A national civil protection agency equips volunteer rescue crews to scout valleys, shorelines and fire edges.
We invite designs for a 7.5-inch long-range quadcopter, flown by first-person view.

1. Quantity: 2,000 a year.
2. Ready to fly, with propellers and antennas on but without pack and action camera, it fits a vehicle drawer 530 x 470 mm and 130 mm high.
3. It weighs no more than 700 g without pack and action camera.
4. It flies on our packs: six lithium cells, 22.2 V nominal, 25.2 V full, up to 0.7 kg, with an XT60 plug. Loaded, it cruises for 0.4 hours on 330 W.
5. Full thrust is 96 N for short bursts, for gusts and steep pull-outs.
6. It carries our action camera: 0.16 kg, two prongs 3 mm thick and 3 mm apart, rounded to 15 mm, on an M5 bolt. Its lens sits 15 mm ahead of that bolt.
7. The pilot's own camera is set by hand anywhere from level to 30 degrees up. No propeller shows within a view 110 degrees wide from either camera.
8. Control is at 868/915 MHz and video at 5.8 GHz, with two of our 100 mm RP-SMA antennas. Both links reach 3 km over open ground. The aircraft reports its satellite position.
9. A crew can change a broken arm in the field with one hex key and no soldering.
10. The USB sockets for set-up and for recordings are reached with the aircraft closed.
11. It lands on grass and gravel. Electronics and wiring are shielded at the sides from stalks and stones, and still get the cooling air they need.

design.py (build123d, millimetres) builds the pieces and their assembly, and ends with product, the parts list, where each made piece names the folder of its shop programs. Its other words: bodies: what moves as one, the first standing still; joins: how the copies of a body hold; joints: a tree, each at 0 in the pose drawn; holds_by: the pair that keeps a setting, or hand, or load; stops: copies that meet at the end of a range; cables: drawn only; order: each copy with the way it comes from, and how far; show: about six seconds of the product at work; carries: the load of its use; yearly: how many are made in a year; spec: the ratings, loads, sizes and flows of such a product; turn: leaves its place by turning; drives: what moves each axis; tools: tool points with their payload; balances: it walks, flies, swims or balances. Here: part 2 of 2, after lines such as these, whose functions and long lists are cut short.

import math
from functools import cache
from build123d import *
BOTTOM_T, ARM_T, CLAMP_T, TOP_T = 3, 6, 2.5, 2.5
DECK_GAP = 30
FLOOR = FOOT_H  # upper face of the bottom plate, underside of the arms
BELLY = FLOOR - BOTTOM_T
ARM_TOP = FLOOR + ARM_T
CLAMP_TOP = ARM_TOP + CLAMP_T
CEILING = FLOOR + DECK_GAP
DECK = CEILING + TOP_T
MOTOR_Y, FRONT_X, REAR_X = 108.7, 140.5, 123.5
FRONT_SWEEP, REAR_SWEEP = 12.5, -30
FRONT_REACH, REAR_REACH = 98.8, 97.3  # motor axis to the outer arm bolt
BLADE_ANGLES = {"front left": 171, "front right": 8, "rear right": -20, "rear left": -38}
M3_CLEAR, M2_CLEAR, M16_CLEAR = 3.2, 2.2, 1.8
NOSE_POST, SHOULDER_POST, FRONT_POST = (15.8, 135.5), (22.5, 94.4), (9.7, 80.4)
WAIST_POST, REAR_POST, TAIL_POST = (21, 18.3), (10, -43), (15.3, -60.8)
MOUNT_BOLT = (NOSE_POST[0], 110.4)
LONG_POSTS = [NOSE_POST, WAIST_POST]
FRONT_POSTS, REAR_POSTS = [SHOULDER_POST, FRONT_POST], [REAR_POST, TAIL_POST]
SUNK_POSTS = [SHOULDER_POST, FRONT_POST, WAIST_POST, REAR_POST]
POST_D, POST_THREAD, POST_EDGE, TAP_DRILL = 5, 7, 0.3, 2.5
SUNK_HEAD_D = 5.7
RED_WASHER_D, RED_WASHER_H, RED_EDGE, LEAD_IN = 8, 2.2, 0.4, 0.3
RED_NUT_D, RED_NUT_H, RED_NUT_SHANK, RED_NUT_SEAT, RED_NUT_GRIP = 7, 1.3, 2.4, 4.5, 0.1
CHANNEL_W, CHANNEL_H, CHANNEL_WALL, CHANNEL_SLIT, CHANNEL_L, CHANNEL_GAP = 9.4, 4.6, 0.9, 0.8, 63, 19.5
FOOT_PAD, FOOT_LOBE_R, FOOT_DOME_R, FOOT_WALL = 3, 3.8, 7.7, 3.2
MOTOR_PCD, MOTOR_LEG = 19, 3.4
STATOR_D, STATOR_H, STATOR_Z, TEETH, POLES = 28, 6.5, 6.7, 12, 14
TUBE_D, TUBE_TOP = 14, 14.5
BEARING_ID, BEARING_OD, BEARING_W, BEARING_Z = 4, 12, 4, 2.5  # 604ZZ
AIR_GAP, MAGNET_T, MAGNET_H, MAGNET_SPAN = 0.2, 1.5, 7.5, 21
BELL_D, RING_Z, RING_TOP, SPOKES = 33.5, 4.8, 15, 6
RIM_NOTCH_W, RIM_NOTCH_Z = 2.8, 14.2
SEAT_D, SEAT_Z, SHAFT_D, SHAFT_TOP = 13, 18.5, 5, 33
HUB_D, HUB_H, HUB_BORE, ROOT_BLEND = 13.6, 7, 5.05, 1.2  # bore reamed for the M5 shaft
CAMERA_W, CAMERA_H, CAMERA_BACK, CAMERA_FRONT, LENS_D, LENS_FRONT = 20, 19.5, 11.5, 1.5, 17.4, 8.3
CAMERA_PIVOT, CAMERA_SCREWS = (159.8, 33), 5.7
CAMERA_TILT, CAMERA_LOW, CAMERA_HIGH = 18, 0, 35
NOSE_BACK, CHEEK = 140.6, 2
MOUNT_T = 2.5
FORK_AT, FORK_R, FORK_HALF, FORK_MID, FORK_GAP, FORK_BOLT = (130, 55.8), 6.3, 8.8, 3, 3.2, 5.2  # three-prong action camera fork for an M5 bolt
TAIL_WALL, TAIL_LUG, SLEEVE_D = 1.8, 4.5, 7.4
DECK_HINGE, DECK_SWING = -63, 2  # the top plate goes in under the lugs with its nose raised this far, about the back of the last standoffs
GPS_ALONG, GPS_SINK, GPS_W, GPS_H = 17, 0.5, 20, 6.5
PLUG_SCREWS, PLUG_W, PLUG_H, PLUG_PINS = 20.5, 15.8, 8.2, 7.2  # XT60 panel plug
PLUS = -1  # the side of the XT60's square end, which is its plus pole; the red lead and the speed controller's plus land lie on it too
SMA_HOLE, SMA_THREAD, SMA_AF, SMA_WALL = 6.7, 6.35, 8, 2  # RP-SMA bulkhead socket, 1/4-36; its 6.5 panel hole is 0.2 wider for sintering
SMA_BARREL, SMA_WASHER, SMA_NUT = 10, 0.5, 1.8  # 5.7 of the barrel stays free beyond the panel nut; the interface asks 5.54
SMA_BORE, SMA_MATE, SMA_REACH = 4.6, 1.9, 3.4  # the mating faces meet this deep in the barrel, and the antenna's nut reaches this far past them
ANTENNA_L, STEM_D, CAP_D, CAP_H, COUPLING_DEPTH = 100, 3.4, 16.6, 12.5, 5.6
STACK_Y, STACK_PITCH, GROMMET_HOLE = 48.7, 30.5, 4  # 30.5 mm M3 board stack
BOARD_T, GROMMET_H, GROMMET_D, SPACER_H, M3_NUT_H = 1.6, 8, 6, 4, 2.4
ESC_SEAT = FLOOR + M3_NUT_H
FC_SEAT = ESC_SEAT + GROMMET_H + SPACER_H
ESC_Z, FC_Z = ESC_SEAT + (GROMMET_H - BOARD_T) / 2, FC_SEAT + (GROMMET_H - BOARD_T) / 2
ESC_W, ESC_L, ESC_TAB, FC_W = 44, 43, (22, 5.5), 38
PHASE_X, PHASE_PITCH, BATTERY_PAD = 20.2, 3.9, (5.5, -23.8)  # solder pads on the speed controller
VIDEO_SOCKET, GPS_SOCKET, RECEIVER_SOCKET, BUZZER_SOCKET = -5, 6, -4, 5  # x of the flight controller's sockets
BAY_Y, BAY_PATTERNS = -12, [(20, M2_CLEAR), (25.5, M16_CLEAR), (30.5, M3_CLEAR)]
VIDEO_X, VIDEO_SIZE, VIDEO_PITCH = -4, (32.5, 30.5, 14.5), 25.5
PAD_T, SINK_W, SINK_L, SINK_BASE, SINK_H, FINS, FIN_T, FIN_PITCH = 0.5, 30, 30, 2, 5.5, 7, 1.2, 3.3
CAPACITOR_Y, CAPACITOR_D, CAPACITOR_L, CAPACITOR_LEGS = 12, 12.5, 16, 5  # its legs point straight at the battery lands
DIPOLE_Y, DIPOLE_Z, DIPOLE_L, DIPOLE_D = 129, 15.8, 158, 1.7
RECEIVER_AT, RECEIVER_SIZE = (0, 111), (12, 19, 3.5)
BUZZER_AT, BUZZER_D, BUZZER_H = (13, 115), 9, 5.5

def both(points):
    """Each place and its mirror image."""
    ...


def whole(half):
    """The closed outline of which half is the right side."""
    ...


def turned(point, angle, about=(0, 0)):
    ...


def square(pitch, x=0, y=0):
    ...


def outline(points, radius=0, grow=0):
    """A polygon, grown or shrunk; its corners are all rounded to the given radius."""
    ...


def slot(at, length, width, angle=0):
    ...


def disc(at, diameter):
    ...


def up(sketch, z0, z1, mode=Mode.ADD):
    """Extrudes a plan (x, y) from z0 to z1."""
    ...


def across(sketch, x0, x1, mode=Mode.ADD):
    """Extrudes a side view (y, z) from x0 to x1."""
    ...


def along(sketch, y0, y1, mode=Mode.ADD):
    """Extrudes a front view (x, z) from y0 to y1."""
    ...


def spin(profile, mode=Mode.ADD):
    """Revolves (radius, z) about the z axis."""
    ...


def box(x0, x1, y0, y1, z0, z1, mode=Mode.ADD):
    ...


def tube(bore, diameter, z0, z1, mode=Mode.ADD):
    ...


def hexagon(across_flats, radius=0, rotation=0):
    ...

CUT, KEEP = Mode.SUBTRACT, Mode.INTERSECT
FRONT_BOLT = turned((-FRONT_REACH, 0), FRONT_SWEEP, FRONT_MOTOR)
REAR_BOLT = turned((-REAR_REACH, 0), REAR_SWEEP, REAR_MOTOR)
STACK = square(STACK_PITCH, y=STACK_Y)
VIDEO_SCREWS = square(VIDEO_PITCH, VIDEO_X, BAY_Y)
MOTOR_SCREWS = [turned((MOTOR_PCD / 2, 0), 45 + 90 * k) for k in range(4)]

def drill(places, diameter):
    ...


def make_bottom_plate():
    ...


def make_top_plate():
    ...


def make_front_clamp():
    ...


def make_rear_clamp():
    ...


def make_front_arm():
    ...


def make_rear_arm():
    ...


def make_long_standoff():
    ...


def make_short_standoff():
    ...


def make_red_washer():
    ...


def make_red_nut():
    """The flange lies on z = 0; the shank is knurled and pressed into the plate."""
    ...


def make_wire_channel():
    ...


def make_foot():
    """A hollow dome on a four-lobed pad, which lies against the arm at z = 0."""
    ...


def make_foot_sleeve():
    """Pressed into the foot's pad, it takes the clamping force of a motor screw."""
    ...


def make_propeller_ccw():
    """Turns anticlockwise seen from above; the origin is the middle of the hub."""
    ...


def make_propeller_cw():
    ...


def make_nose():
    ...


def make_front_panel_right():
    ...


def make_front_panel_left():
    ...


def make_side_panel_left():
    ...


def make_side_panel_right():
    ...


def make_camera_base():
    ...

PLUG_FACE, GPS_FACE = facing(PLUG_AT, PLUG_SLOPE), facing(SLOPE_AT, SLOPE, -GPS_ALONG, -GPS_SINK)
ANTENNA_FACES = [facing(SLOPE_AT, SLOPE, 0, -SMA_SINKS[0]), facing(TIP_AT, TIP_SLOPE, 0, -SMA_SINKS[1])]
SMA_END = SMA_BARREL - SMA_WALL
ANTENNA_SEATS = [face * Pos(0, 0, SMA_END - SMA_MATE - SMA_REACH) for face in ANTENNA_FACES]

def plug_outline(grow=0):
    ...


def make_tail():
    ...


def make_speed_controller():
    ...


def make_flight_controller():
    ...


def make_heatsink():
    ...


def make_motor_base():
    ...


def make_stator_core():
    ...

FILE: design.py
def make_winding():
    """Twelve coils and the ring of wire that links them."""
    with BuildPart() as coil:
        loft([Plane.YZ.offset(r) * outline([(-w, -h), (w, -h), (w, STATOR_H + h), (-w, STATOR_H + h)], 1.2) for r, w, h in [(8.4, 2, 1.2), (12.8, 2.8, 1.6)]])
        box(8, 14, -1.1, 1.1, 0, STATOR_H, CUT)
    with BuildPart() as winding:
        tube(15.8, 17.8, -1, -0.2)
        with PolarLocations(0, TEETH):
            add(coil.part)
    return winding.part


def make_bearing_outer():
    with BuildPart() as ring:
        tube(6.6, BEARING_OD, 0, BEARING_W)
        tube(6.6, 10, 0, 0.2, CUT)
        tube(6.6, 10, BEARING_W - 0.2, BEARING_W, CUT)
    return ring.part


def make_bearing_inner():
    with BuildPart() as ring:
        tube(BEARING_ID, 6.5, 0, BEARING_W)
    return ring.part


def rim_notches():
    """One in the bell's rim between each two spokes."""
    with BuildPart() as notches:
        with BuildSketch(Plane.XY.offset(RIM_NOTCH_Z)):
            with PolarLocations(BELL_D / 2, SPOKES, 180 / SPOKES):
                Rectangle(6, RIM_NOTCH_W)
        extrude(amount=SEAT_Z - RIM_NOTCH_Z)
    return notches.part


def make_rotor_ring():
    with BuildPart() as ring:
        tube(STATOR_D + 2 * (AIR_GAP + MAGNET_T), BELL_D, RING_Z, RING_TOP)
        chamfer(ring.edges().filter_by(GeomType.CIRCLE).group_by(SortBy.RADIUS)[-1], 0.4)
        add(rim_notches(), mode=CUT)
    return ring.part


def make_magnet():
    r = STATOR_D / 2 + AIR_GAP
    with BuildPart() as magnet:
        revolve(Plane.XZ * outline([(r, 0), (r + MAGNET_T, 0), (r + MAGNET_T, MAGNET_H), (r, MAGNET_H)]), Axis.Z, MAGNET_SPAN)
    return magnet.part


def make_bell_cap():
    rim = STATOR_D / 2 + AIR_GAP + MAGNET_T
    with BuildPart() as cap:
        spin([(BEARING_ID / 2, TUBE_TOP), (3, TUBE_TOP), (3.6, 15.8), (7, 16), (rim - 1.3, 15.1), (rim - 1.3, 13.8), (rim, 13.8), (rim, RING_TOP), (rim + 0.4, RING_TOP), (rim, 15.7),
              (SEAT_D / 2 + 0.6, 17.6), (SEAT_D / 2, SEAT_Z), (SHAFT_D / 2, SEAT_Z), (SHAFT_D / 2, SEAT_Z - 1), (BEARING_ID / 2, SEAT_Z - 1)])
        with BuildSketch(Plane.XY.offset(14)) as windows:
            Circle(rim - 1.35)
            Circle(SEAT_D / 2 + 0.9, mode=CUT)
            with PolarLocations(0, SPOKES):
                add(outline([(5, -2), (16, -0.9), (16, 0.9), (5, 2)]), mode=CUT)
            fillet(windows.vertices(), 1)
        extrude(amount=5, mode=CUT)
        add(rim_notches(), mode=CUT)
    return cap.part


def make_motor_shaft():
    with BuildPart() as shaft:
        spin([(1.5, 1.2), (BEARING_ID / 2, 1.2), (BEARING_ID / 2, SEAT_Z - 1), (SHAFT_D / 2, SEAT_Z - 1), (SHAFT_D / 2, SHAFT_TOP - 0.4), (SHAFT_D / 2 - 0.4, SHAFT_TOP), (1.2, SHAFT_TOP), (1.2, 7), (1.5, 7)])
    return shaft.part


def make_shaft_washer():
    with BuildPart() as washer:
        tube(BEARING_ID + 0.05, 6.4, 0, 0.4)
    return washer.part


def make_shaft_o_ring():
    """4 x 1, as it is squeezed."""
    with BuildPart() as ring:
        revolve(Plane.XZ * slot((2.55, 0.45), 1.1, 0.9), Axis.Z)
    return ring.part


def make_shaft_screw():
    with BuildPart() as screw:
        tube(0, 6.2, -1.4, 0)
        tube(0, 3, 0, 4.5)
        up(hexagon(2), -1.4, -0.3, CUT)
    return screw.part


# ================================================================ bought: fasteners
def shank(d, length):
    spin([(0, 0), (d / 2, 0), (d / 2, 0.12 * d - length), (0.38 * d, -length), (0, -length)])


@cache
def make_button_screw(length):
    """ISO 7380 M3."""
    with BuildPart() as screw:
        with BuildSketch(Plane.XZ):
            with BuildLine():
                Polyline((1.3, 1.65), (0, 1.65), (0, 0), (2.85, 0), (2.85, 0.25))
                RadiusArc((2.85, 0.25), (1.3, 1.65), -3)
            make_face()
        revolve(axis=Axis.Z)
        shank(3, length)
        up(hexagon(2), 0.6, 2, CUT)
    return screw.part


@cache
def make_sunk_screw(length):
    """M3 with a small countersunk head; the origin is the middle of its top."""
    with BuildPart() as screw:
        spin([(0, 0), (SUNK_HEAD_D / 2, 0), (1.5, 1.5 - SUNK_HEAD_D / 2), (0, 1.5 - SUNK_HEAD_D / 2)])
        shank(3, length)
        up(hexagon(2), -1.2, 0, CUT)
    return screw.part


@cache
def make_cap_screw(d, length):
    """ISO 4762 M1.6 and M2."""
    with BuildPart() as screw:
        tube(0, {1.6: 3, 2: 3.8}[d], 0, d)
        chamfer(screw.edges().sort_by(Axis.Z)[-1], 0.1 * d)
        shank(d, length)
        up(hexagon(1.5), 0.45 * d, d, CUT)
    return screw.part


def make_plug_screw():
    """M2.5 x 5; its small head leaves 0.4 beside the battery's own plug."""
    with BuildPart() as screw:
        spin([(0, 0), (2, 0), (2, 0.8), (1.6, 1.2), (0, 1.2)])
        shank(2.5, 5)
        up(hexagon(1.5), 0.2, 2, CUT)
    return screw.part


def hex_body(across_flats, bore, z0, z1):
    with BuildPart() as nut:
        up(hexagon(across_flats), z0, z1)
        r, c = across_flats / 2, 0.06 * across_flats
        spin([(bore / 2, z0), (r, z0), (1.2 * r, z0 + c), (1.2 * r, z1 - c), (r, z1), (bore / 2, z1)], KEEP)
    return nut.part


def make_stack_nut():
    return hex_body(5.5, 3, 0, M3_NUT_H)


def make_stack_lock_nut():
    with BuildPart() as nut:
        add(hex_body(5.5, 3, 0, M3_NUT_H))
        spin([(1.5, M3_NUT_H), (2.6, M3_NUT_H), (2.2, 4), (1.5, 4)])
    return nut.part


def make_prop_nut():
    """DIN 6926 M5."""
    with BuildPart() as nut:
        spin([(SHAFT_D / 2, 0), (5.9, 0), (5.9, 0.9), (4, 1.7), (SHAFT_D / 2, 1.7)])
        add(hex_body(8, SHAFT_D, 1, 5.4))
        spin([(SHAFT_D / 2, 5.4), (3.95, 5.4), (3.95, 6.6), (3.4, 7.1), (SHAFT_D / 2, 7.1)])
    return nut.part


def make_grommet():
    with BuildPart() as grommet:
        tube(3.1, GROMMET_D, 0, GROMMET_H)
        tube(GROMMET_HOLE, GROMMET_D, (GROMMET_H - BOARD_T) / 2, (GROMMET_H + BOARD_T) / 2, CUT)
    return grommet.part


def make_spacer():
    with BuildPart() as spacer:
        tube(M3_CLEAR, GROMMET_D, 0, SPACER_H)
    return spacer.part


# ================================================================ bought: camera, radios, plugs
def make_camera():
    """The origin is on the tilt axis; the lens looks along +y."""
    axis = -CAMERA_SCREWS / 2
    with BuildPart() as camera:
        along(outline(whole([(CAMERA_W / 2, axis - CAMERA_H / 2), (CAMERA_W / 2, axis + CAMERA_H / 2)]), 4), -CAMERA_BACK, CAMERA_FRONT + 0.5)
        chamfer(camera.edges().group_by(Axis.Y)[-1], 0.5)
        with Locations(Location((0, 0, axis), (-90, 0, 0))):
            with BuildPart(mode=Mode.PRIVATE) as barrel:
                spin([(0, 0), (LENS_D / 2 - 0.8, 0), (LENS_D / 2 - 0.8, 3), (LENS_D / 2, 4), (LENS_D / 2 + 0.5, LENS_FRONT + 3), (LENS_D / 2 - 0.5, LENS_FRONT + 3), (LENS_D / 2 - 1.4, LENS_FRONT),
                      (6.2, LENS_FRONT), (6, LENS_FRONT - 1.2), (0, LENS_FRONT - 1.2)])
                for side in (-1, 1):  # the hood keeps a petal above and below
                    along(outline([(side * x, z) for x, z in [(5.6, LENS_FRONT + 0.3), (12, LENS_FRONT + 0.3), (12, LENS_FRONT + 4), (3.4, LENS_FRONT + 4)]]), -12, 12, CUT)
            add(barrel.part)
        for z in (0, -CAMERA_SCREWS):
            for x in (-CAMERA_W / 2, CAMERA_W / 2 - 3):
                across(disc((0, z), 2), x, x + 3, CUT)
    return camera.part


def make_lens():
    with BuildPart() as lens:
        with BuildSketch(Plane.XZ):
            with BuildLine():
                Polyline((0, 1.4), (0, 0), (5.9, 0), (5.9, 0.3))
                RadiusArc((5.9, 0.3), (0, 1.4), -16.4)
            make_face()
        revolve(axis=Axis.Z)
    return lens.part


def make_video_unit():
    w, l, h = VIDEO_SIZE
    with BuildPart() as unit:
        up(outline(whole([(w / 2, l / 2), (w / 2, -l / 2)]), 2.5), 0, h)
        across(slot((-5.3, 2.4), 8.6, 2.8), -w / 2, -w / 2 + 6, CUT)  # USB-C socket
        box(-w / 2 + 1, -w / 2 + 6, -8.6, -2, 2.05, 2.75)
        box(-w / 2, -w / 2 + 2, -7, 5, 5.6, 6.6, CUT)  # card slot
        for y in (2, 4, 6):
            across(slot((y, 3), 3.2, 0.8, 50), -w / 2, -w / 2 + 0.5, CUT)
        for at in square(VIDEO_PITCH):
            up(disc(at, 1.6), 0, h, CUT)
    return unit.part


def make_thermal_pad():
    with BuildPart() as pad:
        box(-SINK_W / 2, SINK_W / 2, -SINK_L / 2, SINK_L / 2, 0, PAD_T)
        drill(square(VIDEO_PITCH), M2_CLEAR)
    return pad.part


def make_battery_plug():
    """The origin is the middle of its mouth; the flange lies behind the tail's wall."""
    with BuildPart() as plug:
        up(plug_outline(), -10, 0)
        up(slot((0, 0), PLUG_SCREWS + 5, PLUG_H), -TAIL_WALL - 3.4, -TAIL_WALL)
        up(plug_outline(-0.7), -7.5, 0, CUT)
        box(-0.8, 0.8, -PLUG_H / 2, 1.6 - PLUG_H / 2, -7.5, 0)  # key
        for x in (-PLUG_SCREWS / 2, PLUG_SCREWS / 2):
            up(disc((x, 0), 2.5), -8, 0, CUT)
        for x in (-PLUG_PINS / 2, PLUG_PINS / 2):
            up(disc((x, 0), 3.5), -12, 0, CUT)
    return plug.part


def make_plug_pin():
    with BuildPart() as pin:
        spin([(0, -12), (1.7, -12), (1.7, -14), (2.1, -14), (2.1, -10), (1.75, -10), (1.75, -1.2), (1.2, -0.6), (0.7, -0.6), (0.7, -3), (0, -3)])
    return pin.part


def make_gps():
    with BuildPart() as gps:
        up(outline(whole([(GPS_W / 2, GPS_W / 2), (GPS_W / 2, -GPS_W / 2)]), 1.5), -GPS_H, 0)
        chamfer(gps.edges().group_by(Axis.Z)[-1], 0.4)
    return gps.part


def make_antenna_socket():
    """The origin lies in the floor of the tail's well."""
    with BuildPart() as socket:
        add(hex_body(SMA_AF, 0, -SMA_WALL - 2, -SMA_WALL))
        tube(0, SMA_THREAD, -SMA_WALL, SMA_END)
        tube(0, 3, -SMA_WALL - 5, -SMA_WALL)
        tube(0, SMA_BORE, SMA_END - SMA_MATE, SMA_END, CUT)
    return socket.part


def make_socket_washer():
    """Toothed inside."""
    with BuildPart() as washer:
        with BuildSketch():
            Circle(5)
            Circle(SMA_THREAD / 2 + 0.1, mode=CUT)
            with PolarLocations(SMA_THREAD / 2, 8):
                Rectangle(1.6, 1.2, mode=CUT)
        extrude(amount=SMA_WASHER)
    return washer.part


def make_socket_nut():
    return hex_body(SMA_AF, SMA_THREAD, 0, SMA_NUT)


def make_antenna_nut():
    """It draws the antenna's ferrule onto the socket's mating face, and stays clear of the panel nut."""
    with BuildPart() as nut:
        add(hex_body(SMA_AF, STEM_D, 0, COUPLING_DEPTH + 0.8))
        tube(0, SMA_THREAD, 0, COUPLING_DEPTH, CUT)
    return nut.part


def make_antenna():
    neck = ANTENNA_L - CAP_H - 3
    with BuildPart() as antenna:
        ferrule = [(0, SMA_REACH), (SMA_BORE / 2 - 0.05, SMA_REACH), (SMA_BORE / 2 - 0.05, COUPLING_DEPTH), (STEM_D / 2, COUPLING_DEPTH)]
        spin([*ferrule, (STEM_D / 2, neck - 4), (2.6, neck - 4), (2.6, neck), (CAP_D / 2, neck + 3), (CAP_D / 2 - 0.3, ANTENNA_L), (0, ANTENNA_L)])
        fillet(antenna.edges().sort_by(Axis.Z)[-1], 0.7)
    return antenna.part


def make_dipole():
    with BuildPart() as dipole:
        box(-5, 5, -3, 3, FLOOR - DIPOLE_Z, DIPOLE_Z - FLOOR)
        across(disc((0, 0), DIPOLE_D), -DIPOLE_L / 2 + 1, DIPOLE_L / 2 - 1)
        for x in (-DIPOLE_L / 2, DIPOLE_L / 2 - 11):
            across(disc((0, 0), 3), x, x + 11)
        fillet(dipole.edges().group_by(Axis.X)[0] + dipole.edges().group_by(Axis.X)[-1], 0.8)
    return dipole.part


def make_receiver():
    w, l, h = RECEIVER_SIZE
    with BuildPart() as receiver:
        along(outline(whole([(w / 2, 0), (w / 2, h)]), 0.8), -l / 2, l / 2)
    return receiver.part


def make_buzzer():
    with BuildPart() as buzzer:
        tube(0, BUZZER_D, 0, BUZZER_H)
        tube(0, 2, BUZZER_H - 1.5, BUZZER_H, CUT)
    return buzzer.part


def make_capacitor():
    with BuildPart() as capacitor:
        tube(0, CAPACITOR_D, -CAPACITOR_L / 2, CAPACITOR_L / 2)
        fillet(capacitor.edges().filter_by(GeomType.CIRCLE), 0.7)
    return capacitor.part


# ================================================================ places
DOWN = (180, 0, 0)
ROTORS = list(BLADE_ANGLES)
MOTORS = [Location((-FRONT_X, MOTOR_Y, ARM_TOP), 180 - FRONT_SWEEP), Location((FRONT_X, MOTOR_Y, ARM_TOP), FRONT_SWEEP),
          Location((REAR_X, -MOTOR_Y, ARM_TOP), REAR_SWEEP), Location((-REAR_X, -MOTOR_Y, ARM_TOP), 180 - REAR_SWEEP)]
BELLS = [Location(tuple(motor.position), angle) for motor, angle in zip(MOTORS, BLADE_ANGLES.values())]

CAMERA = Location((0, *CAMERA_PIVOT), (CAMERA_TILT, 0, 0))
VIDEO_TOP, CAPACITOR_Z = FLOOR + VIDEO_SIZE[2], FLOOR + CAPACITOR_D / 2

if __name__ == "__main__":
    front_arm, rear_arm, channel, foot, foot_sleeve = make_front_arm(), make_rear_arm(), make_wire_channel(), make_foot(), make_foot_sleeve()
    long_standoff, short_standoff, red_washer, red_nut = make_long_standoff(), make_short_standoff(), make_red_washer(), make_red_nut()
    cw, ccw, prop_nut = make_propeller_cw(), make_propeller_ccw(), make_prop_nut()
    base, core, winding, outer, inner = make_motor_base(), make_stator_core(), make_winding(), make_bearing_outer(), make_bearing_inner()
    ring, magnet, cap, shaft = make_rotor_ring(), make_magnet(), make_bell_cap(), make_motor_shaft()
    shaft_washer, o_ring, shaft_screw = make_shaft_washer(), make_shaft_o_ring(), make_shaft_screw()
    nut, lock_nut, grommet, spacer = make_stack_nut(), make_stack_lock_nut(), make_grommet(), make_spacer()
    pin, plug_screw, socket, antenna_nut, antenna = make_plug_pin(), make_plug_screw(), make_antenna_socket(), make_antenna_nut(), make_antenna()
    socket_washer, socket_nut = make_socket_washer(), make_socket_nut()
    turned_over = Location((0, 0, 0), DOWN)
    assembly = Compound(children=[
        Location((0, 0, BELLY)) * make_bottom_plate(),  # Bottom plate-1
        Location((0, 0, CEILING)) * make_top_plate(),  # Top plate-1
        Location((0, 0, ARM_TOP)) * make_front_clamp(),  # Front clamp-1
        Location((0, 0, ARM_TOP)) * make_rear_clamp(),  # Rear clamp-1
        MOTORS[0] * turned_over * front_arm,  # Front arm-1
        MOTORS[1] * Location((0, 0, -ARM_T)) * front_arm,  # Front arm-2
        MOTORS[2] * Location((0, 0, -ARM_T)) * rear_arm,  # Rear arm-1
        MOTORS[3] * turned_over * rear_arm,  # Rear arm-2
        *[Location((x, y, FLOOR)) * long_standoff for x, y in both(LONG_POSTS)],  # Long standoff
        *[Location((x, y, CLAMP_TOP)) * short_standoff for x, y in both(FRONT_POSTS + REAR_POSTS)],  # Short standoff
        *[Location((x, y, CLAMP_TOP)) * red_nut for x, y in both([FRONT_BOLT, REAR_BOLT])],  # Red nut
        *[Location((x, y, CEILING), DOWN) * red_nut for x, y in both([MOUNT_BOLT])],  # Red nut
        *[Location((x, y, BELLY), DOWN) * make_button_screw(8) for x, y in both(LONG_POSTS)],  # Standoff screw
        *[Location((x, y, BELLY), DOWN) * make_button_screw(16) for x, y in both(FRONT_POSTS + REAR_POSTS)],  # Arm root screw
        *[Location((x, y, BELLY), DOWN) * make_button_screw(12) for x, y in both([FRONT_BOLT, REAR_BOLT])],  # Arm bolt
        *[Location((x, y, DECK)) * make_sunk_screw(8) for x, y in both(SUNK_POSTS)],  # Deck screw
        Location((0, 0, DECK)) * make_camera_base(),  # Camera base-1
        *[Location((x, y, DECK + MOUNT_T)) * red_washer for x, y in both([NOSE_POST, MOUNT_BOLT])],  # Red washer
        *[Location((x, y, DECK + TAIL_LUG)) * red_washer for x, y in both([TAIL_POST])],  # Red washer
        *[Location((x, y, DECK + MOUNT_T + RED_WASHER_H)) * make_sunk_screw(12) for x, y in both([NOSE_POST])],  # Camera base screw
        *[Location((x, y, DECK + MOUNT_T + RED_WASHER_H)) * make_sunk_screw(8) for x, y in both([MOUNT_BOLT])],  # Deck screw
        *[Location((x, y, DECK + TAIL_LUG + RED_WASHER_H)) * make_sunk_screw(14) for x, y in both([TAIL_POST])],  # Tail screw
        Location((0, 0, 0)) * make_nose(),  # Nose-1
        Location((0, 0, 0)) * make_front_panel_left(),  # Left front panel-1
        Location((0, 0, 0)) * make_front_panel_right(),  # Right front panel-1
        Location((0, 0, 0)) * make_side_panel_left(),  # Left side panel-1
        Location((0, 0, 0)) * make_side_panel_right(),  # Right side panel-1
        Location((0, 0, 0)) * make_tail(),  # Tail-1
        *[m * Location((-CHANNEL_GAP - CHANNEL_L / 2, 0, 0), turn) * channel for m, turn in zip(MOTORS, (0, 180, 180, 0))],  # Wire channel
        *[m * Location((0, 0, -ARM_T)) * foot for m in MOTORS],  # Foot
        *[m * Location((x, y, -ARM_T - FOOT_PAD)) * foot_sleeve for m in MOTORS for x, y in MOTOR_SCREWS],  # Foot sleeve
        *[m * Location((x, y, -ARM_T - FOOT_PAD), DOWN) * make_button_screw(12) for m in MOTORS for x, y in MOTOR_SCREWS],  # Motor screw
        *[m * base for m in MOTORS],  # Motor base
        *[m * Location((0, 0, STATOR_Z)) * core for m in MOTORS],  # Stator core
        *[m * Location((0, 0, STATOR_Z)) * winding for m in MOTORS],  # Winding
        *[m * Location((0, 0, z)) * outer for m in MOTORS for z in (BEARING_Z, TUBE_TOP - BEARING_W)],  # Bearing outer ring
        *[b * Location((0, 0, z)) * inner for b in BELLS for z in (BEARING_Z, TUBE_TOP - BEARING_W)],  # Bearing inner ring
        *[b * ring for b in BELLS],  # Rotor ring
        *[b * Location((0, 0, STATOR_Z + (STATOR_H - MAGNET_H) / 2), 360 * k / POLES) * magnet for b in BELLS for k in range(POLES)],  # Magnet
        *[b * cap for b in BELLS],  # Bell cap
        *[b * shaft for b in BELLS],  # Motor shaft
        *[b * Location((0, 0, BEARING_Z - 0.4)) * shaft_washer for b in BELLS],  # Shaft washer
        *[b * Location((0, 0, 1.2)) * o_ring for b in BELLS],  # Shaft O-ring
        *[b * Location((0, 0, 1.2)) * shaft_screw for b in BELLS],  # Shaft screw
        *[b * Location((0, 0, SEAT_Z + HUB_H / 2)) * cw for b in BELLS[0::2]],  # Propeller CW
        *[b * Location((0, 0, SEAT_Z + HUB_H / 2)) * ccw for b in BELLS[1::2]],  # Propeller CCW
        *[b * Location((0, 0, SEAT_Z + HUB_H)) * prop_nut for b in BELLS],  # Propeller nut
        *[Location((x, y, BELLY), DOWN) * make_button_screw(30) for x, y in STACK],  # Stack screw
        *[Location((x, y, FLOOR)) * nut for x, y in STACK],  # Stack nut
        *[Location((x, y, z)) * grommet for z in (ESC_SEAT, FC_SEAT) for x, y in STACK],  # Grommet
        *[Location((x, y, ESC_SEAT + GROMMET_H)) * spacer for x, y in STACK],  # Spacer
        *[Location((x, y, FC_SEAT + GROMMET_H)) * lock_nut for x, y in STACK],  # Stack lock nut
        Location((0, STACK_Y, ESC_Z)) * make_speed_controller(),  # Speed controller-1
        Location((0, STACK_Y, FC_Z)) * make_flight_controller(),  # Flight controller-1
        Location((0, CAPACITOR_Y, CAPACITOR_Z), (90, 0, 0)) * make_capacitor(),  # Capacitor-1
        Location((VIDEO_X, BAY_Y, FLOOR)) * make_video_unit(),  # Video unit-1
        Location((VIDEO_X, BAY_Y, VIDEO_TOP)) * make_thermal_pad(),  # Thermal pad-1
        Location((VIDEO_X, BAY_Y, VIDEO_TOP + PAD_T)) * make_heatsink(),  # Heatsink-1
        *[Location((x, y, BELLY), DOWN) * make_cap_screw(1.6, 6) for x, y in VIDEO_SCREWS],  # Video screw
        *[Location((x, y, VIDEO_TOP + PAD_T + SINK_BASE)) * make_cap_screw(1.6, 6) for x, y in VIDEO_SCREWS],  # Video screw
        CAMERA * make_camera(),  # Camera-1
        CAMERA * Location((0, LENS_FRONT - 1.2, -CAMERA_SCREWS / 2), (-90, 0, 0)) * make_lens(),  # Lens-1
        *[CAMERA * Location((s * (CAMERA_W / 2 + CHEEK), 0, z), (0, s * 90, 0)) * make_cap_screw(2, 4) for z in (0, -CAMERA_SCREWS) for s in (-1, 1)],  # Camera screw
        Location((*RECEIVER_AT, FLOOR)) * make_receiver(),  # Receiver-1
        Location((0, DIPOLE_Y, DIPOLE_Z)) * make_dipole(),  # Dipole-1
        Location((*BUZZER_AT, FLOOR)) * make_buzzer(),  # Buzzer-1
        GPS_FACE * make_gps(),  # GPS receiver-1
        PLUG_FACE * make_battery_plug(),  # Battery plug-1
        *[PLUG_FACE * Location((s * PLUG_PINS / 2, 0, 0)) * pin for s in (-1, 1)],  # Plug pin
        *[PLUG_FACE * Location((s * PLUG_SCREWS / 2, 0, 0)) * plug_screw for s in (-1, 1)],  # Plug screw
        *[face * socket for face in ANTENNA_FACES],  # Antenna socket
        *[face * socket_washer for face in ANTENNA_FACES],  # Socket washer
        *[face * Location((0, 0, SMA_WASHER)) * socket_nut for face in ANTENNA_FACES],  # Socket nut
        *[seat * antenna_nut for seat in ANTENNA_SEATS],  # Antenna nut
        *[seat * antenna for seat in ANTENNA_SEATS],  # Antenna
    ])

# ================================================================ product
CARBON, BLACK, SMOKE, RED = "#303032 plastic", "#28282c plastic", "#747478 plastic", "red anodised"
MOTOR = "brushless outrunner motor 2806.5, 1350 KV, shaft 5, 25.2 V 45 A"
CAMERA_UNIT, PLUG, ANTENNA = "HD FPV camera 20 mm, for the video unit", "XT60E-M panel plug, male, 60 A, with M2.5 brass nuts", "antenna 5.8 GHz LHCP 100 mm, RP-SMA"


def made(folder, material, finish, **more):
    return {"folder": folder, "material": material, "finish": finish, **more}


def bought(name, material, finish, grams, **more):
    return {"bought": name, "material": material, "finish": finish, "grams": grams, **more}


def thread(d, pitch, start, end, male=False):
    return {"male": male, "d": d, "pitch": pitch, "from": list(start), "to": list(end)}


def sunk(length):
    return bought(f"countersunk socket screw M3 x {length}, small head", "stainless steel 304", "stainless steel", round(0.15 + 0.045 * length, 2), threads=[thread(3, 0.5, (0, 0, -1.4), (0, 0, -length), True)])


def post_threads(length):
    return [thread(3, 0.5, (0, 0, 0), (0, 0, POST_THREAD)), thread(3, 0.5, (0, 0, length), (0, 0, length - POST_THREAD))]


pieces = {
    "Bottom plate": made("bottom_plate", "phenolic laminate", CARBON),
    "Top plate": made("top_plate", "phenolic laminate", CARBON),
    "Front clamp": made("front_clamp", "phenolic laminate", CARBON),
    "Rear clamp": made("rear_clamp", "phenolic laminate", CARBON),
    "Front arm": made("front_arm", "phenolic laminate", CARBON),
    "Rear arm": made("rear_arm", "phenolic laminate", CARBON),
    "Long standoff": made("long_standoff", "aluminium 6061-T6", "black anodised", threads=post_threads(DECK_GAP)),
    "Short standoff": made("short_standoff", "aluminium 6061-T6", "black anodised", threads=post_threads(CEILING - CLAMP_TOP)),
    "Red nut": made("red_nut", "aluminium 6061-T6", RED, threads=[thread(3, 0.5, (0, 0, -RED_NUT_SHANK), (0, 0, RED_NUT_H))]),
    "Red washer": made("red_washer", "aluminium 6061-T6", RED),
    "Camera base": made("camera_base", "TPU", BLACK),
    "Tail": made("tail", "PA12", BLACK),
    "Nose": made("nose", "PC", BLACK),  # stiff, as its cheeks clamp the camera
    "Left front panel": made("front_panel_left", "TPU", BLACK),
    "Right front panel": made("front_panel_right", "TPU", BLACK),
    "Left side panel": made("side_panel_left", "TPU", BLACK),
    "Right side panel": made("side_panel_right", "TPU", BLACK),
    "Foot": made("foot", "TPU", "black plastic"),
    "Foot sleeve": made("foot_sleeve", "aluminium 6061-T6", "black anodised"),
    "Wire channel": made("wire_channel", "PVC", "black plastic"),
    "Propeller CW": made("propeller_cw", "PC", SMOKE),
    "Propeller CCW": made("propeller_ccw", "PC", SMOKE),
    "Heatsink": made("heatsink", "aluminium 6063-T6", "black anodised"),
    "Speed controller": made("speed_controller", "FR4", "black plastic"),
    "Flight controller": made("flight_controller", "FR4", "black plastic"),
    # one bought motor, drawn part by part; each bearing's balls and shields are drawn as part of its outer ring
    "Motor base": bought(MOTOR, "aluminium 7075", "black anodised", 3.8, threads=[thread(3, 0.5, (x, y, 0), (x, y, MOTOR_LEG)) for x, y in MOTOR_SCREWS]),
    "Stator core": bought(MOTOR, "electrical steel", "#3c5a44 paint", 10.5),
    "Winding": bought(MOTOR, "copper", "copper", 9.5),
    "Bearing outer ring": bought(MOTOR, "bearing steel 100Cr6", "steel", 1.5),
    "Bearing inner ring": bought(MOTOR, "bearing steel 100Cr6", "steel", 0.6),
    "Rotor ring": bought(MOTOR, "steel", "stainless steel", 8),
    "Magnet": bought(MOTOR, "neodymium N52H", "nickel", 0.46),
    "Bell cap": bought(MOTOR, "aluminium 7075", "#3a3a3e paint", 2.8),
    "Motor shaft": bought(MOTOR, "steel", "stainless steel", 2.6, threads=[thread(SHAFT_D, 0.8, (0, 0, SEAT_Z), (0, 0, SHAFT_TOP), True), thread(3, 0.5, (0, 0, 1.2), (0, 0, 7))]),
    "Shaft washer": bought(MOTOR, "brass", "brass", 0.06),
    "Shaft O-ring": bought(MOTOR, "rubber NBR", "black rubber", 0.02),
    "Shaft screw": bought(MOTOR, "steel", "steel", 0.5, threads=[thread(3, 0.5, (0, 0, 0), (0, 0, 4.5), True)]),
    "Propeller nut": bought("flanged nyloc self-locking nut M5, DIN 6926", "steel", "blackened steel", 1.8, threads=[thread(SHAFT_D, 0.8, (0, 0, 0), (0, 0, 7.1))]),
    "Standoff screw": {"bought": "ISO7380 M3x8", "finish": "stainless steel"},
    "Motor screw": {"bought": "ISO7380 M3x12", "finish": "stainless steel"},
    "Arm bolt": {"bought": "ISO7380 M3x12", "finish": "stainless steel"},
    "Arm root screw": {"bought": "ISO7380 M3x16", "finish": "stainless steel"},
    "Stack screw": {"bought": "ISO7380 M3x30", "finish": "stainless steel"},
    "Plug screw": bought("socket screw M2.5 x 5, small low head 4 x 1.2", "stainless steel 304", "stainless steel", 0.25, threads=[thread(2.5, 0.45, (0, 0, 0), (0, 0, -5), True)]),
    "Camera screw": bought("socket cap screw M2 x 4 with nylon locking patch", "stainless steel 304", "stainless steel", 0.2, threads=[thread(2, 0.4, (0, 0, 0), (0, 0, -4), True)]),
    "Video screw": {"bought": "ISO4762 M1.6x6", "finish": "stainless steel"},
    "Stack nut": {"bought": "ISO4032 M3", "finish": "stainless steel"},
    "Stack lock nut": {"bought": "ISO10511 M3", "finish": "stainless steel"},
    "Deck screw": sunk(8),
    "Camera base screw": sunk(12),
    "Tail screw": sunk(14),
    "Grommet": bought("silicone damping grommet M3 x 8, for a 4 mm hole", "silicone", "black rubber", 0.17),
    "Spacer": bought("nylon spacer 6 x 3.2 x 4", "PA6", "black plastic", 0.1),
    "Capacitor": bought("electrolytic capacitor 1000 uF 35 V, low ESR, 12.5 x 16", "aluminium", "black plastic", 3),
    "Video unit": bought("HD video unit 5.8 GHz, 7.4 to 26.4 V 9 W, 32.5 x 30.5 x 14.5", "aluminium", "#55565a paint", 28,
                         threads=[thread(1.6, 0.35, (x, y, z), (x, y, end)) for x, y in square(VIDEO_PITCH) for z, end in ((0, 5), (VIDEO_SIZE[2], VIDEO_SIZE[2] - 5))]),
    "Thermal pad": bought("thermal pad 30 x 30 x 0.5, 6 W/mK", "silicone", "grey rubber", 1.2),
    "Camera": bought(CAMERA_UNIT, "aluminium", "#38383c paint", 7.8,
                     threads=[thread(2, 0.4, (s * CAMERA_W / 2, 0, z), (s * (CAMERA_W / 2 - 3), 0, z)) for z in (0, -CAMERA_SCREWS) for s in (-1, 1)]),
    "Lens": bought(CAMERA_UNIT, "glass", "#23203a plastic", 0.5),
    "Receiver": bought("ExpressLRS receiver 868/915 MHz, 5 V 0.1 A, sleeved", "FR4", "black plastic", 1.2),
    "Dipole": bought("T dipole antenna 915 MHz, U.FL", "TPE on copper", "black plastic", 3),
    "Buzzer": bought("buzzer 5 V 30 mA, 9 x 5.5", "PBT", "black plastic", 0.8),
    "GPS receiver": bought("GPS receiver M10, 20 x 20, 5 V 50 mA", "ceramic", "#242426 plastic", 7),
    "Battery plug": bought(PLUG, "PA6", "#4a2a12 plastic", 2.6, threads=[thread(2.5, 0.45, (s * PLUG_SCREWS / 2, 0, -TAIL_WALL), (s * PLUG_SCREWS / 2, 0, -TAIL_WALL - 3.4)) for s in (-1, 1)]),
    "Plug pin": bought(PLUG, "brass", "gold", 0.9),
    "Antenna socket": bought("RP-SMA bulkhead socket with U.FL pigtail", "brass", "gold", 3.2, threads=[thread(SMA_THREAD, 0.706, (0, 0, -SMA_WALL), (0, 0, SMA_END), True)]),
    "Socket washer": bought("toothed lock washer for SMA sockets, 6.5 x 10 x 0.5", "phosphor bronze", "gold", 0.15),
    "Socket nut": bought("panel nut for SMA sockets, 1/4-36, 8 across flats", "brass", "gold", 0.35, threads=[thread(SMA_THREAD, 0.706, (0, 0, 0), (0, 0, SMA_NUT))]),
    "Antenna nut": bought(ANTENNA, "brass", "gold", 1.5, threads=[thread(SMA_THREAD, 0.706, (0, 0, 0), (0, 0, COUPLING_DEPTH))]),
    "Antenna": bought(ANTENNA, "ABS on coaxial cable", "#2e2e30 plastic", 7),
}


def copies(name, *numbers):
    """Name-1, Name-2 ...: the numbers given, or 1 to n for a single number."""
    return [f"{name}-{k}" for k in (numbers if len(numbers) > 1 else range(1, numbers[0] + 1))]


def stator(k):
    return [f"Motor base-{k}", f"Stator core-{k}", f"Winding-{k}", *copies("Bearing outer ring", 2 * k - 1, 2 * k)]


def bell(k):
    names = [f"{name}-{k}" for name in ("Bell cap", "Rotor ring", "Motor shaft", "Shaft washer", "Shaft O-ring", "Shaft screw")]
    return names + copies("Bearing inner ring", 2 * k - 1, 2 * k) + copies("Magnet", *range(POLES * (k - 1) + 1, POLES * k + 1))


def put(names, way=(0, 0, 1), travel=50):
    return {"put": [names] if isinstance(names, str) else names, "from": list(way), "travel": travel}


def normal(face, sign=1):
    return [sign * v for v in Plane(face).z_dir]


def spot(place, x, y, z):
    return tuple((place * Location((x, y, z))).position)


def lead(d, finish, *points, start="frame"):
    """A cable through points; its direction at each is that from the point before to the point after."""
    ways = [(Vector(b) - Vector(a)).normalized() for a, b in zip([points[0], *points], [*points[1:], points[-1]])]
    return {"d": d, "finish": finish, "through": [[start if k == 0 else "frame", list(p), list(w)] for k, (p, w) in enumerate(zip(points, ways))]}


def flat_lead(colours, *points):
    """One core of each colour, side by side, 1 mm apart."""
    colours = colours.split()
    return [lead(0.8, f"{colour} rubber", *[(x + k - (len(colours) - 1) / 2, y, z) for x, y, z in points]) for k, colour in enumerate(colours)]


def phase_wire(motor, side, front, k):
    """Wire k (-1, 0, 1) of a motor: out of the base, along the channel, over the red nut, under the panel's end wall, to its pad."""
    pitch, reach = PHASE_WIRE + 0.1, FRONT_REACH if front else REAR_REACH
    beside = lambda x, y, z, angle: (side * (x + turned((0, k * pitch), angle)[0]), y + turned((0, k * pitch), angle)[1], z)
    on_arm = lambda x, z, y=0: spot(motor, x, side * (y + k * pitch), z)
    points = [on_arm(-9.5, 5.2), on_arm(-13.5, 2.9), on_arm(-CHANNEL_GAP, 2), on_arm(-CHANNEL_GAP - 8, 2), on_arm(-CHANNEL_GAP - CHANNEL_L + 8, 2), on_arm(-CHANNEL_GAP - CHANNEL_L, 2.1),
              on_arm(7.5 - reach, 4, 0.8), on_arm(-reach, 4.9, 1.8)]
    stacked = ESC_TOP + 2.6 + (1 + k) * pitch
    if front:
        pad = STACK_Y + (1.5 - k) * PHASE_PITCH
        points += [beside(33, 86.8, 23.2, 14), beside(24, 82.5, 23.2 + 0.4 * k, 40), (side * (19.8 - k), 75.5 + 0.3 * k, 23.9 + k), (side * 20.6, 67, stacked)]
        points += [(side * 20.8, pad + 5, ESC_TOP + 2.3 + (1 + k) * 0.4), (side * PHASE_X, pad, ESC_TOP + 0.6)]
    else:
        pad = STACK_Y - (1.5 - k) * PHASE_PITCH
        points += [beside(29, -52.5, 23, -33), beside(20.3, -45.5, 22.8, -52), beside(17.2, -38.5, 23.6, -85)]
        if side < 0:  # over the video unit
            points += [beside(17.4, -32.5, 28, -90), beside(17.6, -25, 32.8, -90), beside(17.6, -12, 33.2, -90), beside(17.6, 1, 32.8, -90), beside(15, 13, 28.5, -90)]
        else:
            points += [beside(16.8, -28, 24, -90), beside(16.5, 0, 24, -90), beside(15, 13, 24.5, -90)]
        points += [(side * (16.6 + 0.8 * k), 22, 25.3 + 1.4 * k), (side * 20.6, 31, stacked), (side * 20.8, pad - 4.5, ESC_TOP + 2.3 + (1 + k) * 0.4), (side * PHASE_X, pad, ESC_TOP + 0.6)]
    return lead(PHASE_WIRE, WIRE, *points)


def battery_lead(side, finish):
    """It sags behind the video unit, so that it isn't taut, and comes down beside the capacitor."""
    x, land = side * PLUG_PINS / 2, side * (BATTERY_PAD[0] + 2)
    return lead(4, finish, spot(PLUG_FACE, x, 0, -14), spot(PLUG_FACE, x, 0, -17), (x, -58, 34.5), (x, -47, 29.5), (x, -36, 34), (x, -25, 37), (x, -10, 37), (side * 4.5, 2, 36.3), (side * 8.3, 12, 30),
                (side * 8.8, 19.5, 24.4), (land, STACK_Y + BATTERY_PAD[1], ESC_TOP + 1.2))


def capacitor_leg(side, finish):
    x = side * CAPACITOR_LEGS / 2
    return lead(0.8, finish, (x, CAPACITOR_Y + CAPACITOR_L / 2, CAPACITOR_Z), (x, CAPACITOR_Y + CAPACITOR_L / 2 + 1.2, ESC_TOP + 0.4), (x, STACK_Y + BATTERY_PAD[1] - 1.6, ESC_TOP + 0.4))


PHASE_WIRE, WIRE, ESC_TOP, FC_TOP = 1.8, "#2a2a2c rubber", ESC_Z + BOARD_T, FC_Z + BOARD_T
FC_FRONT, FC_BACK, VIDEO_FRONT, VIDEO_BACK = STACK_Y + FC_W / 2, STACK_Y - FC_W / 2, BAY_Y + VIDEO_SIZE[1] / 2, BAY_Y - VIDEO_SIZE[1] / 2
PROPELLERS = ["Propeller CW-1", "Propeller CCW-1", "Propeller CW-2", "Propeller CCW-2"]
ARMS = ["Front arm-1", "Front arm-2", "Rear arm-1", "Rear arm-2"]
BELOW, LEFT, RIGHT, AHEAD, BEHIND = (0, 0, -1), (-1, 0, 0), (1, 0, 0), (0, 1, 0), (0, -1, 0)

product = {
    "name": "Crocodile75 V3 long-range FPV quadcopter",
    "yearly": 2000,
    "pieces": pieces,
    "bodies": {"frame": ["Bottom plate-1"], "camera": ["Camera-1", "Lens-1", *copies("Camera screw", 4)],
               **{f"{name} rotor": [*bell(k), PROPELLERS[k - 1], f"Propeller nut-{k}"] for k, name in enumerate(ROTORS, 1)}},
    # screws that end in metal are set with threadlocker, which the joins don't list
    "joins": [*[[f"Red nut-{k}", plate, "press"] for k, plate in enumerate(2 * ["Front clamp-1"] + 2 * ["Rear clamp-1"] + 2 * ["Top plate-1"], 1)],
              *[[post, "Nose-1", "press"] for post in copies("Long standoff", 2)],
              *[[f"Foot sleeve-{k}", f"Foot-{(k + 3) // 4}", "press"] for k in range(1, 17)],
              *[[f"Wire channel-{k}", name, "glue"] for k, name in enumerate(ARMS, 1)],  # double-sided tape
              *[[name, "Bottom plate-1", "glue"] for name in ("Capacitor-1", "Receiver-1", "Dipole-1", "Buzzer-1")],  # foam tape, which peels off
              ["GPS receiver-1", "Tail-1", "glue"]],
    "joints": [*[{"name": name, "type": "hinge", "on": "frame", "moves": f"{name} rotor", "at": list(motor.position), "axis": [0, 0, 1]} for name, motor in zip(ROTORS, MOTORS)],
               {"name": "camera tilt", "type": "hinge", "on": "frame", "moves": "camera", "at": [0, *CAMERA_PIVOT], "axis": [1, 0, 0],
                "range": [CAMERA_LOW - CAMERA_TILT, CAMERA_HIGH - CAMERA_TILT], "holds_by": ["Camera screw-3", "Nose-1"]}],
    "stops": [{"joint": "camera tilt", "at": end - CAMERA_TILT, "between": ["Camera screw-3", "Nose-1"]} for end in (CAMERA_LOW, CAMERA_HIGH)],
    # 7.1 mN m an ampere: 20 A lasting, 45 A peak; 22,000 rpm under load
    "drives": [{"joint": name, "by": [f"Stator core-{k}", f"Rotor ring-{k}"], "rated": 0.14, "peak": 0.32, "speed": 132000} for k, name in enumerate(ROTORS, 1)],
    # the straps and the grip pad are supplied loose and go on with the battery, so they are payload; the straps pass under the top plate through the side panels' notches
    "tools": [{"on": "Top plate-1", "at": [0, 0, DECK], "payload_kg": 0.7}, {"on": "Camera base-1", "at": [0, *FORK_AT], "payload_kg": 0.16}],  # battery, action camera
    "balances": True,
    "carries": [{"on": ["Top plate-1"], "newtons": 46}],  # the battery at full thrust, 6.6 g
    # Rails and loads
    #   battery, 22.2 V (25.2 full), 15 A in cruise, 46 A at the motors' lasting torque, 170 A in bursts: XT60 plug, two 12 AWG leads, speed controller; the capacitor's legs end on the same lands
    #   plus is the plug's square end; a clamp diode holds the rail to 36 V, under the 40 V switches and at the flight controller's 36 V converters
    #   each motor, 45 A peak: its own bridge of 1.4 milliohm switches on the speed controller, three thin-walled 18 AWG wires; no encoder or brake, the bridge senses and brakes it
    #   battery, 2 A on doubled cores, with four throttle signals and the current signal: ten-way flat lead to the flight controller
    #   9 V 2 A from the flight controller: video unit, 1 A, six-way JST SH lead, and spare lands; the camera hangs on the video unit by its coaxial lead, the antennas by two pigtails
    #   5 V 2 A from the flight controller: buzzer (two-way, switched by a transistor), spare lands, and the next rail
    #   4.5 V 0.35 A, from the 5 V rail or from USB, each through its own diode: control receiver (four-way), GPS receiver (six-way JST GH, which fits no other socket), 3.3 V regulator
    #   3.3 V 0.3 A on the flight controller: processor, gyro, barometer, flash memory, display chip
    # disarming by radio or loss of signal stops all four bridges, and the battery plug cuts the supply
    "cables": [
        *[phase_wire(motor, side, front, k) for motor, side, front in zip(MOTORS, (-1, 1, 1, -1), (True, True, False, False)) for k in (-1, 0, 1)],
        *[wire(side, finish) for wire in (battery_lead, capacitor_leg) for side, finish in ((PLUS, "red rubber"), (-PLUS, "black rubber"))],
        *flat_lead("white white white white white white black black red red", (0, STACK_Y + ESC_L / 2 - 0.5, ESC_TOP + 1.4), (0, 72, ESC_TOP + 2.2), (0, 74.2, 25.4), (0, 72, FC_Z - 2),
                   (0, FC_FRONT - 0.5, FC_Z - 1.4)),
        *flat_lead("red black white grey black yellow", (VIDEO_SOCKET, FC_BACK + 0.5, FC_TOP + 1.4), (-4.5, 25, FC_TOP + 1.2), (-2.8, 17, 31), (-3, 9, 27.2), (-5, VIDEO_FRONT, 25.5)),
        *flat_lead("red white yellow green blue black", (GPS_SOCKET, FC_BACK + 0.5, FC_TOP + 2), (6.5, 24, FC_TOP + 1.8), (10.5, 10, 36), (11, -20, 35), (10.5, -32, 34.4), (8, -38, 26.5), (2.5, -44, 24), (0, -54, 25), (0, -70, 31),
                   spot(GPS_FACE, 0, 4, -GPS_H - 4), spot(GPS_FACE, 0, 2.5, -GPS_H)),
        *flat_lead("red black yellow white", (RECEIVER_SOCKET, FC_FRONT - 0.5, FC_TOP + 1.4), (-3.5, 73, FC_TOP + 1.2), (-3, 86, 29), (-3, 97, 20.5), (-3, 104, FLOOR + RECEIVER_SIZE[2])),
        *flat_lead("black red", (BUZZER_SOCKET, FC_FRONT - 0.5, FC_TOP + 1.4), (4.5, 73, FC_TOP + 1.2), (3.5, 86, 31), (7, 99, 23), (11, 106, 17.5),
                   (BUZZER_AT[0] - 0.5, BUZZER_AT[1] - BUZZER_D / 2, 15.5)),
        lead(1.1, WIRE, (0, RECEIVER_AT[1] + RECEIVER_SIZE[1] / 2, 15), (0, DIPOLE_Y - 3, 15)),
        lead(2, "black rubber", spot(CAMERA, 0, -CAMERA_BACK, -CAMERA_SCREWS / 2), spot(CAMERA, 0, -CAMERA_BACK - 5, -CAMERA_SCREWS / 2), (-5, 128, 24.5), (2, 108, 25), (4.5, 84, 25.2),
             (6.5, 68, 25.6), (2, 48, 25.6), (1.5, 27, 26.4), (3.2, 17, 26.6), (4.2, 8, 26), (4.5, VIDEO_FRONT, 25), start="camera"),
        lead(1.2, WIRE, spot(ANTENNA_FACES[0], 0, 0, -SMA_WALL - 5), spot(ANTENNA_FACES[0], 0, 0.4, -SMA_WALL - 7), (1, -92, 17.5), (2, -82, 21), (4, -68, 22.3), (1.5, -54, 22.3),
             (1, -42, 22.2), (2, -34, 23.8), (2, VIDEO_BACK, 25)),
        lead(1.2, WIRE, spot(ANTENNA_FACES[1], 0, 0, -SMA_WALL - 5), spot(ANTENNA_FACES[1], 0, 0.3, -SMA_WALL - 7.5), (-1.5, -93, 13.5), (-2, -82, 20), (-5, -68, 22.3), (-1.5, -54, 22.3),
             (-2, -42, 22.3), (-4, -34, 23.8), (-4, VIDEO_BACK, 25)),
    ],
    "order": [
        put("Bottom plate-1"), put(copies("Stack screw", 4), BELOW), put(copies("Stack nut", 4)),
        *[put(name) for name in ARMS],
        {"group": "front clamp", "steps": [put("Front clamp-1"), put(copies("Red nut", 1, 2))]}, put("@front clamp"),
        {"group": "rear clamp", "steps": [put("Rear clamp-1"), put(copies("Red nut", 3, 4))]}, put("@rear clamp"),
        put(copies("Arm bolt", 4), BELOW),
        put(copies("Short standoff", 8)), put(copies("Arm root screw", 8), BELOW),
        put(copies("Long standoff", 3, 4)), put(copies("Standoff screw", 3, 4), BELOW),
        *[put(stator(k) + bell(k)) for k in range(1, 5)],
        *[step for k in range(1, 5) for step in (
            {"group": f"foot {k}", "steps": [put(f"Foot-{k}"), put(copies("Foot sleeve", *range(4 * k - 3, 4 * k + 1)))]}, put(f"@foot {k}", BELOW))],
        put(copies("Motor screw", 16), BELOW), put(copies("Wire channel", 4)),
        {"group": "speed controller", "steps": [put("Speed controller-1"), put(copies("Grommet", 4), travel=10)]}, put("@speed controller"),
        put("Capacitor-1"), put(copies("Spacer", 4)),

        {"group": "flight controller", "steps": [put("Flight controller-1"), put(copies("Grommet", 5, 6, 7, 8), travel=10)]}, put("@flight controller"),
        put(copies("Stack lock nut", 4)),
        put("Video unit-1"), put(copies("Video screw", 4), BELOW), put("Thermal pad-1"), put("Heatsink-1"), put(copies("Video screw", 5, 6, 7, 8)),
        put(["Receiver-1", "Dipole-1", "Buzzer-1"]),
        # the front standoffs are pressed in on the bench and pin nose and front panels into one rigid unit
        {"group": "nose", "steps": [put("Nose-1"), put(["Camera-1", "Lens-1"], BEHIND), put(copies("Camera screw", 1, 3), LEFT), put(copies("Camera screw", 2, 4), RIGHT),
                                    put("Left front panel-1", LEFT), put("Right front panel-1", RIGHT), put(copies("Long standoff", 2))]},
        put("@nose"), put(copies("Standoff screw", 2), BELOW),
        {"group": "tail", "steps": [
            put("Tail-1"),
            {"put": ["Battery plug-1", "Plug pin-1", "Plug pin-2"], "path": [[2 * v for v in normal(PLUG_FACE, -1)], [0, 4, -50]]},
            put(copies("Plug screw", 2), normal(PLUG_FACE), 20), put("GPS receiver-1", normal(GPS_FACE), 20),
            *[put(f"{name}-{k}", normal(face, way), 25) for k, face in enumerate(ANTENNA_FACES, 1) for name, way in (("Antenna socket", -1), ("Socket washer", 1), ("Socket nut", 1))]]},
        # the tail stands on its posts and stays there: its leads are soldered and plugged with the deck open, and the top plate goes on and comes off alone
        put("@tail"), put(["Left side panel-1", "Right side panel-1"]),
        {"group": "top plate", "steps": [put("Top plate-1"), put(copies("Red nut", 5, 6), BELOW)]},
        {"put": ["@top plate"], "turn": {"at": [0, DECK_HINGE, CEILING], "axis": [1, 0, 0], "angle": DECK_SWING}, "path": [[0, *turned((10, 0), DECK_SWING)], [0, 0, 50]]},
        put(copies("Deck screw", 8)), put("Camera base-1"), put(copies("Red washer", 6)),
        put(copies("Camera base screw", 2) + copies("Deck screw", 9, 10) + copies("Tail screw", 2)),
        *[put([f"Antenna nut-{k}", f"Antenna-{k}"], normal(face), 25) for k, face in enumerate(ANTENNA_FACES, 1)],
        put(PROPELLERS), put(copies("Propeller nut", 4)),
    ],
    "show": [{"move": {"camera tilt": CAMERA_LOW - CAMERA_TILT}, "seconds": 0.7}, {"move": {"camera tilt": CAMERA_HIGH - CAMERA_TILT}, "seconds": 1},
             {"move": {"camera tilt": 0, **{name: way * 240 for name, way in zip(ROTORS, (-1, 1, -1, 1))}}, "seconds": 1.3},
             {"move": {name: way * 2880 for name, way in zip(ROTORS, (-1, 1, -1, 1))}, "seconds": 3.5, "steady": True}],
    "spec": {"grams": 631, "volts": 22.2, "watts": 330, "run_hours": 0.4,
             "loads": [{"on": f"Motor base-{k}", "newtons": 24, "way": [0, 0, 1]} for k in range(1, 5)]},  # thrust at 22,000 rpm
}
